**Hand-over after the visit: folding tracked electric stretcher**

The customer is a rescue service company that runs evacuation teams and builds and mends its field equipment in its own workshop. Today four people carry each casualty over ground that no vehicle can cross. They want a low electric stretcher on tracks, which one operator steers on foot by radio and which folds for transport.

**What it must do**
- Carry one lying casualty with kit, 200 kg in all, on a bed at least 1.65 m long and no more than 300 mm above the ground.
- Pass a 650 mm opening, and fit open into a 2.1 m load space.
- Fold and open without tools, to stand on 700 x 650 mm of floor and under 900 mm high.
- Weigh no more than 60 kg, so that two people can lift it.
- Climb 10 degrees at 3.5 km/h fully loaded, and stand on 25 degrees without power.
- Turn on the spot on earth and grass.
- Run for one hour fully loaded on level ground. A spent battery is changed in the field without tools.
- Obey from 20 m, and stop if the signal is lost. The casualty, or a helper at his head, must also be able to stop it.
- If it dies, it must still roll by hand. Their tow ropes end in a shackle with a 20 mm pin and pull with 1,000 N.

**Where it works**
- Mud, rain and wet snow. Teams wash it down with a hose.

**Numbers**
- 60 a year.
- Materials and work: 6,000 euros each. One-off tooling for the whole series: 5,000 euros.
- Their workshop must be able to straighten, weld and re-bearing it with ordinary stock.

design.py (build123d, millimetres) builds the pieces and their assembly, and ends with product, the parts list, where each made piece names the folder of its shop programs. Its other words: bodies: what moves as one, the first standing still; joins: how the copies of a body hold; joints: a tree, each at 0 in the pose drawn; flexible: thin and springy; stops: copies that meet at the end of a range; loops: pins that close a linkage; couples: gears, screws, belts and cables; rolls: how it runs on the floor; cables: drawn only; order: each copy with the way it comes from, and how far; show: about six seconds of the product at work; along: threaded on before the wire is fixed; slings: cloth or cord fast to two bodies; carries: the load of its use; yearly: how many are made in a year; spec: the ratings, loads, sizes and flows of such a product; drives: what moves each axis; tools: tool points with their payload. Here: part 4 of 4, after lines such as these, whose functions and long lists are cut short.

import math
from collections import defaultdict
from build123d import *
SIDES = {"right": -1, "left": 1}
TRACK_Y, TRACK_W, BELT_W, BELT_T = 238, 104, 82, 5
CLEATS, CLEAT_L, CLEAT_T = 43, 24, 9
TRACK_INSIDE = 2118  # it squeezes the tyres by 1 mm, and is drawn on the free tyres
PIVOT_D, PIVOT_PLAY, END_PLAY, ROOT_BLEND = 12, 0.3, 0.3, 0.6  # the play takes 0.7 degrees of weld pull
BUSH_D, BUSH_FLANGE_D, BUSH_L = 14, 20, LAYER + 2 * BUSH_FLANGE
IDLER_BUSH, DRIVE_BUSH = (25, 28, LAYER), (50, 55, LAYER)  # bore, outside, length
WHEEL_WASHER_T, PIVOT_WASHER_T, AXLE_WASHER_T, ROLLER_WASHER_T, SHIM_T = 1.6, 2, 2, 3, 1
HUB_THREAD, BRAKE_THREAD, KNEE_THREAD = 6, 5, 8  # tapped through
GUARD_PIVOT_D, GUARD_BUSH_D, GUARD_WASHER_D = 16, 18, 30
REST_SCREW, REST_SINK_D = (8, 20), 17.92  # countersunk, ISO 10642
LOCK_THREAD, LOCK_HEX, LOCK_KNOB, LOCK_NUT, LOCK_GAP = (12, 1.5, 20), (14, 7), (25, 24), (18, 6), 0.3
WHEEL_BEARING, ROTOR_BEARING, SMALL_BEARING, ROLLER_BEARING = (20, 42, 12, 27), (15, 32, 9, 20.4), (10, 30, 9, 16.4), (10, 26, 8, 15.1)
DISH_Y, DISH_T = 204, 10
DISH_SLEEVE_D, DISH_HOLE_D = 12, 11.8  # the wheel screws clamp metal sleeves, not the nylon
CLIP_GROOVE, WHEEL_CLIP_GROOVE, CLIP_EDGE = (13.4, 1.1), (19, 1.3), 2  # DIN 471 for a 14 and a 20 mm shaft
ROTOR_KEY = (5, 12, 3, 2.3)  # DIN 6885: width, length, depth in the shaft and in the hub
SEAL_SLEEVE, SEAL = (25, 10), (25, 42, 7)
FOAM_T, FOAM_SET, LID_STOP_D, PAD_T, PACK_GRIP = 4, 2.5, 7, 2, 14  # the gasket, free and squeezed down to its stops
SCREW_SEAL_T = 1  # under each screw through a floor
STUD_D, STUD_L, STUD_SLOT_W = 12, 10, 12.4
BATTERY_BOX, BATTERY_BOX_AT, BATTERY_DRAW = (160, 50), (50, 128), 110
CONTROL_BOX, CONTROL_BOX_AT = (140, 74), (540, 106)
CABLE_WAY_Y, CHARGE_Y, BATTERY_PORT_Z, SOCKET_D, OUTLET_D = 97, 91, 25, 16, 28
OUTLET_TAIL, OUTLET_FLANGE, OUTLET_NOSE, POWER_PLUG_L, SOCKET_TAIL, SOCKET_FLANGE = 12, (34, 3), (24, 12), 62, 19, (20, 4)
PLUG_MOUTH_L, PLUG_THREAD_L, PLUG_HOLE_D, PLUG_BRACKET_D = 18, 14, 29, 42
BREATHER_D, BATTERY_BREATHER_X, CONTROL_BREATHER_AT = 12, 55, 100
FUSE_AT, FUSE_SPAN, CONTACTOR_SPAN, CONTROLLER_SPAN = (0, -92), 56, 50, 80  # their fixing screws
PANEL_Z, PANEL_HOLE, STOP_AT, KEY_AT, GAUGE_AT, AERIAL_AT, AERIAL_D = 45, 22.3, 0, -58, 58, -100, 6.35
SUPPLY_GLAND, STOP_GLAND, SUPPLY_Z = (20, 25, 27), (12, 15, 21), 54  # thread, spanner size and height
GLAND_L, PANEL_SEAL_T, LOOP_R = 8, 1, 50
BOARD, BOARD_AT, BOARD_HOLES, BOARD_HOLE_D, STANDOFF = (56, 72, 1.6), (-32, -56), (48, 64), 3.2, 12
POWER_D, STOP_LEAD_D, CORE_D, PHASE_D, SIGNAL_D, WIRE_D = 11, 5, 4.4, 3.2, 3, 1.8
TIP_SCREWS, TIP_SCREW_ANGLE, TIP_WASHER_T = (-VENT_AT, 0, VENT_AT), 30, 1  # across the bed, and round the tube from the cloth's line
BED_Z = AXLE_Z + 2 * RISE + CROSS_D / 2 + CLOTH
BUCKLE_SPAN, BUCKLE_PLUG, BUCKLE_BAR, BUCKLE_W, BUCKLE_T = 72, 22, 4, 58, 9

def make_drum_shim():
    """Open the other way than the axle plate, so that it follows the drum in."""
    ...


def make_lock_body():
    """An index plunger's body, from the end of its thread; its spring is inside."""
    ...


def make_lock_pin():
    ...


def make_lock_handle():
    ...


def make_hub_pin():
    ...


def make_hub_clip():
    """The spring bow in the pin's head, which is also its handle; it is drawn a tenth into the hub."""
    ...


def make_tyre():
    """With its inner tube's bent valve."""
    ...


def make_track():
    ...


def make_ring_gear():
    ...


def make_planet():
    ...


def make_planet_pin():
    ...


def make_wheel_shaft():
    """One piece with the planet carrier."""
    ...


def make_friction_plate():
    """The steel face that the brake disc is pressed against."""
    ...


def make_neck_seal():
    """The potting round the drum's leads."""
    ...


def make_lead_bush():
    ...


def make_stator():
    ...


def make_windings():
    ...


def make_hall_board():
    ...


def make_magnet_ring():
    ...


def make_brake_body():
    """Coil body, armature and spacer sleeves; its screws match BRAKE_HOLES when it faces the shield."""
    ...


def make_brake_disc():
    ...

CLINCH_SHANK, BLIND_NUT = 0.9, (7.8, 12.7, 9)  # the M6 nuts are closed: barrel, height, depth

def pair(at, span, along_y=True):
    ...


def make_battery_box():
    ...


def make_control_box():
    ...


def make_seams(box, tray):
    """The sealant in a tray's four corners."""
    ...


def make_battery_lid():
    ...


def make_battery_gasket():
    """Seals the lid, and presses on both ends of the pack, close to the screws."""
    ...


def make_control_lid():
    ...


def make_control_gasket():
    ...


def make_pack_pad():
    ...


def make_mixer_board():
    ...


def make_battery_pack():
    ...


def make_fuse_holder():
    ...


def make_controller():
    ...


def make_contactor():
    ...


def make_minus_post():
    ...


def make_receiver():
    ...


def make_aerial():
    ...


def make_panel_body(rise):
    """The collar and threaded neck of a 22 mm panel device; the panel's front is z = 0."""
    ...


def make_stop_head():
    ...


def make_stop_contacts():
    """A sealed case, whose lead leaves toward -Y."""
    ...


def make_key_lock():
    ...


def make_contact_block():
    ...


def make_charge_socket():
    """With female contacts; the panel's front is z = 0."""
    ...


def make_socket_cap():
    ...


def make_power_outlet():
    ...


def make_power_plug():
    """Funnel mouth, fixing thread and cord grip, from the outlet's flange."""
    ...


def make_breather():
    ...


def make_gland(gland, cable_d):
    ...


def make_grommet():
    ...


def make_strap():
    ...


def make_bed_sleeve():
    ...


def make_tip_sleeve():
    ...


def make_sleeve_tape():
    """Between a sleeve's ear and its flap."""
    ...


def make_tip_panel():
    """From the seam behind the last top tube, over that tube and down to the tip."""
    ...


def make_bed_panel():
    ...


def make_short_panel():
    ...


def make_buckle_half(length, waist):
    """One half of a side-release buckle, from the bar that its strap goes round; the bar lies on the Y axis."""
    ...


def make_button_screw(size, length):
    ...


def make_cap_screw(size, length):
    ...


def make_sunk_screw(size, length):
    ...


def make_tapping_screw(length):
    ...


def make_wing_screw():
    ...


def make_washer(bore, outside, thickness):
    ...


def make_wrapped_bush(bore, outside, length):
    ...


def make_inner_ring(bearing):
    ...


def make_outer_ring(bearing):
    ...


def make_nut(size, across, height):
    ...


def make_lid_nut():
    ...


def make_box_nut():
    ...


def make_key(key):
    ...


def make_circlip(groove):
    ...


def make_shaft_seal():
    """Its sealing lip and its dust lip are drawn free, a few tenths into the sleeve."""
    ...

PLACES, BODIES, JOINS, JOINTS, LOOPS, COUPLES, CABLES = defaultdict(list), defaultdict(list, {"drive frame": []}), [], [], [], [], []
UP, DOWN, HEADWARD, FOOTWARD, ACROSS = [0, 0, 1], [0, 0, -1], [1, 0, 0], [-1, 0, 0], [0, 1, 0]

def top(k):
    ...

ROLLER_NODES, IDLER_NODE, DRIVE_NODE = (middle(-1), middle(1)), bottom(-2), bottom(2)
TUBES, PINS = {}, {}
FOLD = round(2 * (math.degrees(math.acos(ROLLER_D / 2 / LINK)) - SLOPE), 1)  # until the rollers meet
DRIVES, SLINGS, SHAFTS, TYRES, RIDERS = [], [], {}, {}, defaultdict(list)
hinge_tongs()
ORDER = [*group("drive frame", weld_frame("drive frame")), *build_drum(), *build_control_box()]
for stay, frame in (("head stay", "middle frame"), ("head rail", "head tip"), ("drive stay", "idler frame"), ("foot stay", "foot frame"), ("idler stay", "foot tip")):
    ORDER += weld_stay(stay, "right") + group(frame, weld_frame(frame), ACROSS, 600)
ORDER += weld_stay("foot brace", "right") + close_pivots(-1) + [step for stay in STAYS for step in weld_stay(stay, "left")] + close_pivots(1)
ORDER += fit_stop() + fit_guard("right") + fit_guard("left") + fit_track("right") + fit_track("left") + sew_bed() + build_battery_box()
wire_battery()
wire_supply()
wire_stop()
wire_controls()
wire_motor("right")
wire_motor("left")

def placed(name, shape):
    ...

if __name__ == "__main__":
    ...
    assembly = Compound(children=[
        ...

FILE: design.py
        *placed("Wheel shaft", make_wheel_shaft()),  # Wheel shaft
        *placed("Ring gear", make_ring_gear()),  # Ring gear
        *placed("Planet", make_planet()),  # Planet
        *placed("Planet pin", make_planet_pin()),  # Planet pin
        *placed("Friction plate", make_friction_plate()),  # Friction plate
        *placed("Drum shim", make_drum_shim()),  # Drum shim
        *placed("Battery box", make_battery_box()),  # Battery box
        *placed("Battery lid", make_battery_lid()),  # Battery lid
        *placed("Control box", make_control_box()),  # Control box
        *placed("Control lid", make_control_lid()),  # Control lid
        *placed("Battery gasket", make_battery_gasket()),  # Battery gasket
        *placed("Control gasket", make_control_gasket()),  # Control gasket
        *placed("Pack pad", make_pack_pad()),  # Pack pad
        *placed("Mixer board", make_mixer_board()),  # Mixer board
        *placed("Bed sleeve", make_bed_sleeve()),  # Bed sleeve
        *placed("Tip sleeve", make_tip_sleeve()),  # Tip sleeve
        *placed("Bed panel", make_bed_panel()),  # Bed panel
        *placed("Short panel", make_short_panel()),  # Short panel
        *placed("Tip panel", make_tip_panel()),  # Tip panel
        *placed("Strap", make_strap()),  # Strap
        *placed("Sleeve tape", make_sleeve_tape()),  # Sleeve tape
        *placed("Track", make_track()),  # Track
        *placed("Tyre", make_tyre()),  # Tyre
        *placed("Lock body", make_lock_body()),  # Lock body
        *placed("Lock pin", make_lock_pin()),  # Lock pin
        *placed("Lock handle", make_lock_handle()),  # Lock handle
        *placed("Lock nut", make_nut(LOCK_THREAD[0], *LOCK_NUT)),  # Lock nut
        *placed("Stator", make_stator()),  # Stator
        *placed("Windings", make_windings()),  # Windings
        *placed("Hall board", make_hall_board()),  # Hall board
        *placed("Magnet ring", make_magnet_ring()),  # Magnet ring
        *placed("Lead bush", make_lead_bush()),  # Lead bush
        *placed("Brake body", make_brake_body()),  # Brake body
        *placed("Brake disc", make_brake_disc()),  # Brake disc
        *placed("Wheel bearing inner ring", make_inner_ring(WHEEL_BEARING)),  # Wheel bearing inner ring
        *placed("Wheel bearing outer ring", make_outer_ring(WHEEL_BEARING)),  # Wheel bearing outer ring
        *placed("Rotor bearing inner ring", make_inner_ring(ROTOR_BEARING)),  # Rotor bearing inner ring
        *placed("Rotor bearing outer ring", make_outer_ring(ROTOR_BEARING)),  # Rotor bearing outer ring
        *placed("Small bearing inner ring", make_inner_ring(SMALL_BEARING)),  # Small bearing inner ring
        *placed("Small bearing outer ring", make_outer_ring(SMALL_BEARING)),  # Small bearing outer ring
        *placed("Roller bearing inner ring", make_inner_ring(ROLLER_BEARING)),  # Roller bearing inner ring
        *placed("Roller bearing outer ring", make_outer_ring(ROLLER_BEARING)),  # Roller bearing outer ring
        *placed("Idler bush", make_wrapped_bush(*IDLER_BUSH)),  # Idler bush
        *placed("Drive bush", make_wrapped_bush(*DRIVE_BUSH)),  # Drive bush
        *placed("Seal sleeve", make_washer(WHEEL_BEARING[0], *SEAL_SLEEVE)),  # Seal sleeve
        *placed("Shaft seal", make_shaft_seal()),  # Shaft seal
        *placed("Rotor key", make_key(ROTOR_KEY)),  # Rotor key
        *placed("Hub pin", make_hub_pin()),  # Hub pin
        *placed("Hub clip", make_hub_clip()),  # Hub clip
        *placed("Hub shim", make_washer(WHEEL_BEARING[0], 28, SHIM_T)),  # Hub shim
        *placed("Wheel circlip", make_circlip(WHEEL_CLIP_GROOVE)),  # Wheel circlip
        *placed("Circlip", make_circlip(CLIP_GROOVE)),  # Circlip
        *placed("Planet shim", make_washer(SMALL_BEARING[0], 16, SHIM_T)),  # Planet shim
        *placed("Pivot screw", make_button_screw(8, 12)),  # Pivot screw
        *placed("Pivot washer", make_washer(8.4, BUSH_FLANGE_D, PIVOT_WASHER_T)),  # Pivot washer
        *placed("Rest screw", make_sunk_screw(*REST_SCREW)),  # Rest screw
        *placed("Knee screw", make_button_screw(KNEE_THREAD, 10)),  # Knee screw
        *placed("Guard shim", make_washer(GUARD_PIVOT_D, GUARD_WASHER_D, SHIM_T)),  # Guard shim
        *placed("Guard washer", make_washer(8.4, GUARD_WASHER_D, PIVOT_WASHER_T)),  # Guard washer
        *placed("Axle screw", make_button_screw(8, 16)),  # Axle screw
        *placed("Axle washer", make_washer(8.4, 24, AXLE_WASHER_T)),  # Axle washer
        *placed("Roller screw", make_button_screw(6, 12)),  # Roller screw
        *placed("Roller washer", make_washer(6.4, 16, ROLLER_WASHER_T)),  # Roller washer
        *placed("Roller shim", make_washer(PIVOT_D, 18, SHIM_T)),  # Roller shim
        *placed("Wheel screw", make_button_screw(6, 20)),  # Wheel screw
        *placed("Wheel washer", make_washer(6.4, 18, WHEEL_WASHER_T)),  # Wheel washer
        *placed("Dish sleeve", make_washer(6.4, DISH_SLEEVE_D, DISH_T)),  # Dish sleeve
        *placed("Ring screw", make_tapping_screw(19)),  # Ring screw
        *placed("Tip screw", make_tapping_screw(13)),  # Tip screw
        *placed("Tip washer", make_washer(4.3, 12, TIP_WASHER_T)),  # Tip washer
        *placed("Drum screw", make_cap_screw(5, 90)),  # Drum screw
        *placed("Plate screw", make_button_screw(8, 16)),  # Plate screw
        *placed("Brake screw", make_cap_screw(BRAKE_THREAD, 50)),  # Brake screw
        *placed("Hanger screw", make_button_screw(6, 10)),  # Hanger screw
        *placed("Wing screw", make_wing_screw()),  # Wing screw
        *placed("Box stud", make_washer(6.4, STUD_D, STUD_L)),  # Box stud
        *placed("Stud screw", make_button_screw(6, 20)),  # Stud screw
        *placed("Box screw", make_button_screw(4, 10)),  # Box screw
        *placed("Box screw seal", make_washer(4.9, 8.6, SCREW_SEAL_T)),  # Box screw seal
        *placed("Board screw", make_button_screw(3, 8)),  # Board screw
        *placed("Board screw seal", make_washer(3.6, 7.5, SCREW_SEAL_T)),  # Board screw seal
        *placed("Lid nut", make_lid_nut()),  # Lid nut
        *placed("Lid stop", make_washer(4.3, LID_STOP_D, FOAM_SET)),  # Lid stop
        *placed("Box nut", make_box_nut()),  # Box nut
        *placed("Standoff", make_nut(3, 5.5, STANDOFF)),  # Standoff
        *placed("Battery seams", make_seams(BATTERY_BOX, make_battery_box())),  # Battery seams
        *placed("Control seams", make_seams(CONTROL_BOX, make_control_box())),  # Control seams
        *placed("Neck seal", make_neck_seal()),  # Neck seal
        *placed("Battery pack", make_battery_pack()),  # Battery pack
        *placed("Fuse holder", make_fuse_holder()),  # Fuse holder
        *placed("Controller", make_controller()),  # Controller
        *placed("Contactor", make_contactor()),  # Contactor
        *placed("Minus post", make_minus_post()),  # Minus post
        *placed("Receiver", make_receiver()),  # Receiver
        *placed("Aerial", make_aerial()),  # Aerial
        *placed("Aerial nut", make_nut(AERIAL_D, 8, 2)),  # Aerial nut
        *placed("Aerial seal", make_washer(AERIAL_D, 10, PANEL_SEAL_T)),  # Aerial seal
        *placed("Stop button", make_panel_body(11)),  # Stop button
        *placed("Stop head", make_stop_head()),  # Stop head
        *placed("Stop contacts", make_stop_contacts()),  # Stop contacts
        *placed("Key switch", make_panel_body(9)),  # Key switch
        *placed("Key lock", make_key_lock()),  # Key lock
        *placed("Key contacts", make_contact_block()),  # Key contacts
        *placed("Battery gauge", make_panel_body(8)),  # Battery gauge
        *placed("Panel nut", make_washer(22, 29, 6)),  # Panel nut
        *placed("Panel seal", make_washer(22, 29, PANEL_SEAL_T)),  # Panel seal
        *placed("Charge socket", make_charge_socket()),  # Charge socket
        *placed("Socket nut", make_nut(SOCKET_D, 19, 3)),  # Socket nut
        *placed("Socket cap", make_socket_cap()),  # Socket cap
        *placed("Power outlet", make_power_outlet()),  # Power outlet
        *placed("Outlet nut", make_nut(OUTLET_D, 33, 4)),  # Outlet nut
        *placed("Power plug", make_power_plug()),  # Power plug
        *placed("Plug nut", make_nut(OUTLET_D, 33, 4)),  # Plug nut
        *placed("Breather", make_breather()),  # Breather
        *placed("Breather nut", make_nut(BREATHER_D, 17, 5)),  # Breather nut
        *placed("Supply gland", make_gland(SUPPLY_GLAND, POWER_D)),  # Supply gland
        *placed("Gland nut", make_nut(SUPPLY_GLAND[0], 26, 6)),  # Gland nut
        *placed("Stop gland", make_gland(STOP_GLAND, STOP_LEAD_D)),  # Stop gland
        *placed("Stop gland nut", make_nut(STOP_GLAND[0], 18, 5)),  # Stop gland nut
        *placed("Grommet", make_grommet()),  # Grommet
        *placed("Buckle socket", make_buckle_half(BUCKLE_SPAN - BUCKLE_PLUG, True)),  # Buckle socket
        *placed("Buckle plug", make_buckle_half(BUCKLE_PLUG, False)),  # Buckle plug
    ])

STEEL, SHAFT_STEEL, ALLOY, SHEET_ALLOY = "structural steel S355", "alloy steel 42CrMo4", "aluminium 6061-T6", "aluminium 5052-H32"
OLIVE, RIM_GREEN, BED_GREEN, WEBBING, ANODISED = "#2e3526 paint", "#22271f plastic", "#3a432c fabric", "#56613c fabric", "black anodised aluminium"
MOTOR = "frameless brushless motor 115 x 25, 48 V, 4.3 N m rated at 15 A, 12 N m peak, with Hall sensors and thermistor"  # run on 36 V
BRAKE = "spring-applied brake 8 N m, 24 V, bore 14, 103 x 42.8"  # 80 N m at each wheel, against 58 on 25 degrees at full load
STOP = "emergency stop switch 22 mm, 40 mm head, 1 NC, 60 V 6 A, sealed front and rear, IP67, with moulded lead"
KEY_SWITCH = "sealed key switch 22 mm, 1 NO, 60 V 6 A"
SOCKET = "sealed charge socket M12 A, 4 female contacts of 4 A, front mount M16 x 1.5, 60 V"
OUTLET = "sealed blind-mate power connector 28 mm, panel socket, 2 poles, keyed, 60 V 50 A"
POWER_PLUG = "sealed blind-mate power connector 28 mm, panel plug with cord grip, 2 poles, keyed, 60 V 50 A"
BREATHER = "membrane breather plug M12 x 1.5 with O-ring, IP68"
PLUNGER = "spring index bolt M12 x 1.5 with lock-out knob, 6 mm pin, 6 mm stroke"
LINCH_PIN = "tube linch pin 8 x 40 with spring bow for a 32 mm tube, hardened, zinc-plated"  # 113 MPa of shear at the peak torque
AERIAL = "stub aerial 2.4 GHz on a sealed SMA bulkhead, IP67"
BUCKLE = "side-release buckle 50 mm, acetal, adjustable at both ends"
LINED_STRIP = "mild steel strip with sintered bronze and PTFE lining"


def made(name, material, finish, **more):
    return {name: {"folder": name.lower().replace(" ", "_"), "material": material, "finish": finish, **more}}


def bought(name, material, finish, grams, *threads):
    return {"bought": name, "material": material, "finish": finish, "grams": grams, **({"threads": list(threads)} if threads else {})}


def thread(d, pitch, start, end, spot=(0, 0), male=False):
    return {"male": male, "d": d, "pitch": pitch, "from": [*spot, start], "to": [*spot, end]}


PANEL_THREAD = thread(22, 1.5, -13, 0, male=True)
PAYLOAD = 200  # kg

product = {
    "name": "Folding tracked electric stretcher",
    "yearly": 60,
    "pieces": {
        **made("Cross tube", STEEL, OLIVE),
        **made("Idler axle", STEEL, OLIVE),
        **made("Middle link", STEEL, OLIVE),
        **made("Foot link", STEEL, OLIVE),
        **made("Idler link", STEEL, OLIVE),
        **made("Drive link", STEEL, OLIVE),
        **made("Outer link", STEEL, OLIVE),
        **made("Idler stay", STEEL, OLIVE),
        **made("Drive stay", STEEL, OLIVE),
        **made("Foot rail", STEEL, OLIVE),
        **made("Foot brace", STEEL, OLIVE),
        **made("Head rail", STEEL, OLIVE),
        **made("Head brace", STEEL, OLIVE),
        **made("Tube plug", STEEL, OLIVE),
        **made("Guard plug", STEEL, OLIVE),
        **made("Pivot boss", STEEL, OLIVE),
        **made("Pivot pin", STEEL, OLIVE),
        **made("Roller pin", SHAFT_STEEL, "zinc steel"),
        **made("Idler spindle", STEEL, OLIVE),
        **made("Link eye", STEEL, OLIVE),
        **made("Guard eye", STEEL, OLIVE),
        **made("Idler eye", STEEL, OLIVE),
        **made("Drive eye", STEEL, OLIVE),
        **made("Axle plate", STEEL, OLIVE),
        **made("Link cap", STEEL, OLIVE),
        **made("Tow eye", STEEL, OLIVE),
        **made("Stop bracket", STEEL, OLIVE),
        **made("Plug bracket", STEEL, OLIVE),
        **made("Battery hanger", STEEL, OLIVE),
        **made("Control hanger", STEEL, OLIVE),
        **made("Pivot bush", "phosphor bronze", "bronze"),
        **made("Guard bush", "phosphor bronze", "bronze"),
        **made("Right foot guard", SHEET_ALLOY, OLIVE),
        **made("Left foot guard", SHEET_ALLOY, OLIVE),
        **made("Right head guard", SHEET_ALLOY, OLIVE),
        **made("Left head guard", SHEET_ALLOY, OLIVE),
        **made("Knee plate", STEEL, OLIVE),
        **made("Knee sleeve", "phosphor bronze", "bronze"),
        **made("Roller", "acetal (POM)", "#2b2d28 plastic"),
        **made("Roller cap", "acetal (POM)", "#b9bcb6 plastic"),
        **made("Roller spacer", ALLOY, "aluminium"),
        **made("Wheel spacer", ALLOY, "aluminium"),
        **made("Nose spacer", ALLOY, "aluminium"),
        **made("Drive hub", "aluminium 7075-T6", ANODISED),
        **made("Idler hub", ALLOY, OLIVE),
        **made("Rim", "PA6", RIM_GREEN),
        **made("Bead ring", "PA6", "#2a2c29 plastic"),
        **made("Toothed ring", "PA6", "#2a2c29 plastic"),
        **made("Centre sleeve", ALLOY, ANODISED),
        **made("Rear shield", ALLOY, ANODISED),
        **made("Motor barrel", ALLOY, ANODISED),
        **made("Front shield", ALLOY, ANODISED),
        **made("Gear case", ALLOY, ANODISED),
        **made("Cable neck", ALLOY, ANODISED),
        **made("Rotor hub", ALLOY, "aluminium"),
        **made("Rotor shaft", SHAFT_STEEL, "steel"),
        **made("Wheel shaft", SHAFT_STEEL, "steel"),
        **made("Ring gear", SHAFT_STEEL, "black paint"),
        **made("Planet", "case-hardening steel 16MnCr5", "steel"),
        **made("Planet pin", SHAFT_STEEL, "steel"),
        **made("Friction plate", "stainless steel 304", "stainless steel"),
        **made("Drum shim", "stainless steel 304", "stainless steel"),
        **made("Battery box", SHEET_ALLOY, "aluminium"),
        **made("Battery lid", SHEET_ALLOY, "aluminium"),
        **made("Control box", SHEET_ALLOY, OLIVE),
        **made("Control lid", SHEET_ALLOY, OLIVE),
        **made("Battery gasket", "foam", "black foam"),
        **made("Control gasket", "foam", "black foam"),
        **made("Pack pad", "foam", "black foam"),
        **made("Mixer board", "FR4", "green"),
        **made("Bed sleeve", "fabric", BED_GREEN),
        **made("Tip sleeve", "fabric", BED_GREEN),
        **made("Bed panel", "fabric", BED_GREEN),
        **made("Short panel", "fabric", BED_GREEN),
        **made("Tip panel", "fabric", BED_GREEN),
        **made("Strap", "fabric", WEBBING, flexible=True),
        **made("Knee rest", STEEL, OLIVE),
        "Sleeve tape": bought("sew-on hook-and-loop tape 50 mm, both halves", "fabric", BED_GREEN, 8),
        "Track": bought(f"endless corded rubber track {TRACK_W} wide, {TRACK_INSIDE} inside, {CLEATS} riveted cleats with guide horns", "rubber NR", "black rubber", 2500),
        "Tyre": bought("ribbed pneumatic tyre 216 x 80 with inner tube and bent valve", "rubber NR", "black rubber", 630),
        "Lock body": bought(PLUNGER, "mild steel", "zinc steel", 16, thread(*LOCK_THREAD[:2], 0, LOCK_THREAD[2], male=True)),
        "Lock pin": bought(PLUNGER, "hardened steel", "blackened steel", 8),
        "Lock handle": bought(PLUNGER, "pa6", "black plastic", 8),
        "Lock nut": {"bought": "ISO4035 M12x1.5"},
        "Stator": bought(MOTOR, "laminated silicon steel", "steel", 549),
        "Windings": bought(MOTOR, "copper, potted", "copper", 370),
        "Hall board": bought(MOTOR, "glass-epoxy board", "green", 5),
        "Magnet ring": bought(MOTOR, "steel ring with neodymium magnets", "nickel", 367),
        "Lead bush": bought("nylon shoulder bush 7 x 4.4 x 5.5", "pa6", "white plastic", 0.2),
        "Brake body": bought(BRAKE, "mild steel S235", "zinc steel", 1356),
        "Brake disc": bought(BRAKE, "steel hub, aluminium disc with linings", "black linings", 144),
        "Wheel bearing inner ring": {"bought": "BEARING 6004"},
        "Wheel bearing outer ring": {"bought": "BEARING 6004", "finish": "black rubber"},
        "Rotor bearing inner ring": {"bought": "BEARING 6002"},
        "Rotor bearing outer ring": {"bought": "BEARING 6002"},
        "Small bearing inner ring": {"bought": "BEARING 6200"},
        "Small bearing outer ring": {"bought": "BEARING 6200"},
        "Roller bearing inner ring": {"bought": "BEARING 6000"},
        "Roller bearing outer ring": {"bought": "BEARING 6000"},
        "Idler bush": bought("wrapped composite bush 25 x 28 x 20", LINED_STRIP, "tin-plated steel", 19),
        "Drive bush": bought("wrapped composite bush 50 x 55 x 20", LINED_STRIP, "tin-plated steel", 62),
        "Seal sleeve": bought("hardened and ground seal sleeve 20 x 25 x 10", "bearing steel 100Cr6", "steel", 14),
        "Shaft seal": bought("rotary shaft seal 25 x 42 x 7, type AS, nbr", "rubber", "black rubber", 13),
        "Rotor key": bought("parallel key DIN6885 A 5 x 5 x 12, steel C45", "steel C45", "bright steel", 2.1),
        "Hub pin": bought(LINCH_PIN, "steel C45", "zinc steel", 21.4),
        "Hub clip": {**bought(LINCH_PIN, "spring steel", "zinc steel", 1.8), "flexible": True},
        "Hub shim": bought("shim ring 20 x 28 x 1, steel, DIN 988", "steel strip, cold rolled", "blackened steel", 2.4),
        "Wheel circlip": {**bought("circlip for a 20 mm shaft, DIN 471", "spring steel", "blackened spring steel", 1.3), "flexible": True},
        "Circlip": {**bought("circlip for a 14 mm shaft, DIN 471", "spring steel", "blackened spring steel", 0.65), "flexible": True},
        "Planet shim": bought("shim ring 10 x 16 x 1, steel, DIN 988", "steel strip, cold rolled", "steel", 1),
        "Pivot screw": {"bought": "ISO7380 M8x12", "finish": "zinc steel"},
        "Pivot washer": bought("washer M8, 8.4 x 20 x 2, zinc steel", "mild steel", "zinc steel", 4),
        "Rest screw": {"bought": "ISO10642 M8x20", "finish": "zinc steel"},
        "Knee screw": {"bought": "ISO7380 M8x10", "finish": "zinc steel"},
        "Guard shim": bought("thrust washer 16 x 30 x 1, stainless", "stainless steel 304", "stainless steel", 4),
        "Guard washer": bought("washer M8, 8.4 x 30 x 2, zinc steel", "mild steel", "zinc steel", 10),
        "Axle screw": {"bought": "ISO7380 M8x16", "finish": "blackened steel"},
        "Axle washer": bought("large or penny washer ISO7093 M8, 24 x 2, zinc steel", "mild steel", "blackened steel", 6.2),
        "Roller screw": {"bought": "ISO7380 M6x12"},
        "Roller washer": bought("thick washer M6, 6.4 x 16 x 3", "mild steel", "zinc steel", 4),
        "Roller shim": bought("shim ring 12 x 18 x 1, steel, DIN 988", "steel strip, cold rolled", "zinc steel", 1.1),
        "Wheel screw": {"bought": "ISO7380 M6x20", "finish": "blackened steel"},
        "Wheel washer": bought("large or penny washer ISO7093 M6, 18 x 1.6, zinc steel", "mild steel", "blackened steel", 2.8),
        "Dish sleeve": bought("aluminium round spacer M6 x 10, plain, outside 12", ALLOY, "aluminium", 2.2),
        "Ring screw": {"bought": "TAPPING 4.2x19", "finish": "zinc steel"},
        "Tip screw": {"bought": "TAPPING 4.2x13", "finish": "zinc steel"},
        "Tip washer": bought("large or penny washer ISO7093 M4, 12 x 1, zinc steel", "mild steel", "zinc steel", 0.8),
        "Drum screw": {"bought": "ISO4762 M5x90"},
        "Plate screw": {"bought": "ISO7380 M8x16"},
        "Brake screw": {"bought": "ISO4762 M5x50"},
        "Hanger screw": {"bought": "ISO7380 M6x10"},
        "Wing screw": bought("wing screw M6 x 12, DIN 316, zinc steel", "malleable iron and steel 4.6", "zinc steel", 13.5, thread(6, 1, -12, 0, male=True)),
        "Box stud": bought("aluminium round spacer M6 x 10, plain, outside 12", ALLOY, "aluminium", 2.2),
        "Stud screw": {"bought": "ISO7380 M6x20"},
        "Box screw": {"bought": "ISO7380 M4x10"},
        "Box screw seal": bought("bonded seal M4, 4.9 x 8.6 x 1, nitrile", "steel ring with a nitrile lip", "zinc steel", 0.2),
        "Board screw": {"bought": "ISO7380 M3x8"},
        "Board screw seal": bought("bonded seal M3, 3.6 x 7.5 x 1, nitrile", "steel ring with a nitrile lip", "zinc steel", 0.2),
        "Lid nut": {"bought": "CLINCH M4"},
        "Lid stop": bought("aluminium round spacer M4 x 2.5, plain, outside 7", ALLOY, "aluminium", 0.2),
        "Box nut": bought("blind self-clinching nut M6, closed end", "mild steel", "zinc steel", 4.5, thread(6, 1, -CLINCH_SHANK, BLIND_NUT[2] - 1)),
        "Standoff": bought("brass standoff M3 x 12, tapped through", "brass", "brass", 2, thread(3, 0.5, 0, STANDOFF)),
        "Battery seams": bought("silicone seam sealant, grey", "silicone", "grey silicone", 2),
        "Control seams": bought("silicone seam sealant, black", "silicone", "black silicone", 3),
        "Neck seal": bought("silicone potting compound, black", "silicone", "black silicone", 5),
        "Battery pack": bought("sealed lithium-ion battery pack 36 V 15 Ah, 10S3P, with 60 A protection board, thermistor and fused charge port", "cells in a sealed sleeve", "dark blue plastic", 2400),

        "Fuse holder": bought("MIDI fuse 50 A 58 V in a covered holder", "pa6", "black plastic", 45, *[thread(4, 0.7, 0, 8, spot) for spot in pair((0, 0), FUSE_SPAN, False)]),
        "Controller": bought("four-quadrant brushless motor controller 36 V, 20 A rated, 50 A peak, closed speed loop, regenerative braking, Hall and thermistor inputs", "aluminium case", "black anodised aluminium", 180, *[thread(4, 0.7, 0, 8, spot) for spot in pair((0, 0), CONTROLLER_SPAN)]),
        "Contactor": bought("sealed DC contactor 100 A, coil 36 V 2 W with suppressor", "pa6", "black plastic", 170, *[thread(4, 0.7, 0, 8, spot) for spot in pair((0, 0), CONTACTOR_SPAN, False)]),
        "Minus post": bought("insulated terminal post M6, 100 A", "pa6", "black plastic", 20, thread(4, 0.7, 0, 8)),
        "Receiver": bought("radio control receiver 2.4 GHz, 5 V, with failsafe", "abs", "black plastic", 10),
        "Aerial": bought(AERIAL, "brass in rubber", "black rubber", 9, thread(AERIAL_D, 0.7, -10, 0, male=True)),
        "Aerial nut": bought(AERIAL, "brass", "brass", 0.4, thread(AERIAL_D, 0.7, 0, 2)),
        "Aerial seal": bought("sealing washer 6.35 x 10 x 1, EPDM", "rubber EPDM", "black rubber", 0.1),
        "Stop button": bought(STOP, "pa6", "yellow plastic", 14, PANEL_THREAD),
        "Stop head": bought(STOP, "pa6", "red plastic", 14),
        "Stop contacts": bought(STOP, "pa6", "grey plastic", 17),
        "Key switch": bought(KEY_SWITCH, "pa6", "black plastic", 12, PANEL_THREAD),
        "Key lock": bought(KEY_SWITCH, "zinc alloy", "chrome", 12),
        "Key contacts": bought(KEY_SWITCH, "pa6", "grey plastic", 20),
        "Battery gauge": bought("sealed panel voltmeter 22 mm, IP67, 6 to 100 V DC, 10 mA", "pc", "black plastic", 15, PANEL_THREAD),
        "Panel nut": bought("fixing ring M22 x 1.5 for panel devices", "pa6", "grey plastic", 4, thread(22, 1.5, 0, 6)),
        "Panel seal": bought("sealing washer 22 x 29 x 1, EPDM", "rubber EPDM", "black rubber", 0.3),
        "Charge socket": bought(SOCKET, "brass, nickel plated", "nickel", 20.8, thread(SOCKET_D, 1.5, -15, 0, male=True), thread(12, 1, -5, SOCKET_FLANGE[1])),
        "Socket nut": bought(SOCKET, "brass, nickel plated", "nickel", 2.8, thread(SOCKET_D, 1.5, 0, 3)),
        "Socket cap": bought("protective screw cap M12 x 1 with O-ring, IP67", "pa6", "black plastic", 2, thread(12, 1, -7, 0, male=True)),
        "Power outlet": bought(OUTLET, "pa6", "black plastic", 28, thread(OUTLET_D, 1.5, -OUTLET_TAIL, 0, male=True)),
        "Outlet nut": bought(OUTLET, "pa6", "black plastic", 2, thread(OUTLET_D, 1.5, 0, 4)),
        "Power plug": bought(POWER_PLUG, "pa6", "black plastic", 45, thread(OUTLET_D, 1.5, PLUG_MOUTH_L, PLUG_MOUTH_L + PLUG_THREAD_L, male=True)),
        "Plug nut": bought(POWER_PLUG, "pa6", "black plastic", 2, thread(OUTLET_D, 1.5, 0, 4)),
        "Breather": bought(BREATHER, "pa6", "black plastic", 3, thread(BREATHER_D, 1.5, -8, 0, male=True)),
        "Breather nut": bought(BREATHER, "pa6", "black plastic", 1, thread(BREATHER_D, 1.5, 0, 5)),
        "Supply gland": bought("sealed nylon gland M20 x 1.5 for a cable of 7 to 13 mm, IP68", "pa6", "black plastic", 13, thread(SUPPLY_GLAND[0], 1.5, -GLAND_L, 0, male=True)),
        "Gland nut": bought("gland locknut M20 x 1.5, nylon", "pa6", "black plastic", 2, thread(SUPPLY_GLAND[0], 1.5, 0, 6)),
        "Stop gland": bought("sealed nylon gland M12 x 1.5 for a cable of 3.5 to 7 mm, IP68", "pa6", "black plastic", 4, thread(STOP_GLAND[0], 1.5, -GLAND_L, 0, male=True)),
        "Stop gland nut": bought("gland locknut M12 x 1.5, nylon", "pa6", "black plastic", 1, thread(STOP_GLAND[0], 1.5, 0, 5)),
        "Grommet": bought("rubber grommet for a 30 mm hole, 30 x 24, 2 mm panel", "rubber", "black rubber", 4),
        "Buckle socket": bought(BUCKLE, "pom", "#39422c plastic", 12),
        "Buckle plug": bought(BUCKLE, "pom", "#39422c plastic", 11),
    },
    "bodies": BODIES,
    "joins": JOINS,
    "joints": JOINTS,
    "loops": LOOPS,
    "couples": COUPLES,
    "stops": [{"joint": "fold", "at": 0, "between": ["Knee plate-1", "Knee rest-1"]}, {"joint": "fold", "at": FOLD, "between": ["Roller-1", "Roller-2"]}],
    "slings": SLINGS,
    "drives": DRIVES,
    "rolls": {"along": HEADWARD, "wheels": [[f"{word} track", TYRES[word, DRIVE_NODE]] for word in SIDES]},  # it rolls on the tracks, which these tyres drive
    "tools": [{"on": TUBES[top(0)], "at": [0, 0, BED_Z], "payload_kg": PAYLOAD}],  # the casualty lies along the whole bed
    "carries": [{"on": [TUBES[top(k)] for k in range(-4, 5, 2)], "newtons": PAYLOAD * 9.81}],
    "cables": CABLES,
    "order": ORDER,
    "show": [{"move": {"roll": 1400}, "seconds": 3.5}, {"move": {"roll": 0}, "seconds": 3}],
    "spec": {
        "grams": 45000,
        "size": [1830, 580, None],
        "volts": 36,
        "watts": 400,  # fully loaded on level ground
        "run_hours": 1,
        "loads": [{"on": "Tow eye-1", "newtons": 1000, "way": FOOTWARD}, *[{"joint": drive["joint"], "newton_metres": drive["peak"]} for drive in DRIVES]],
    },
}
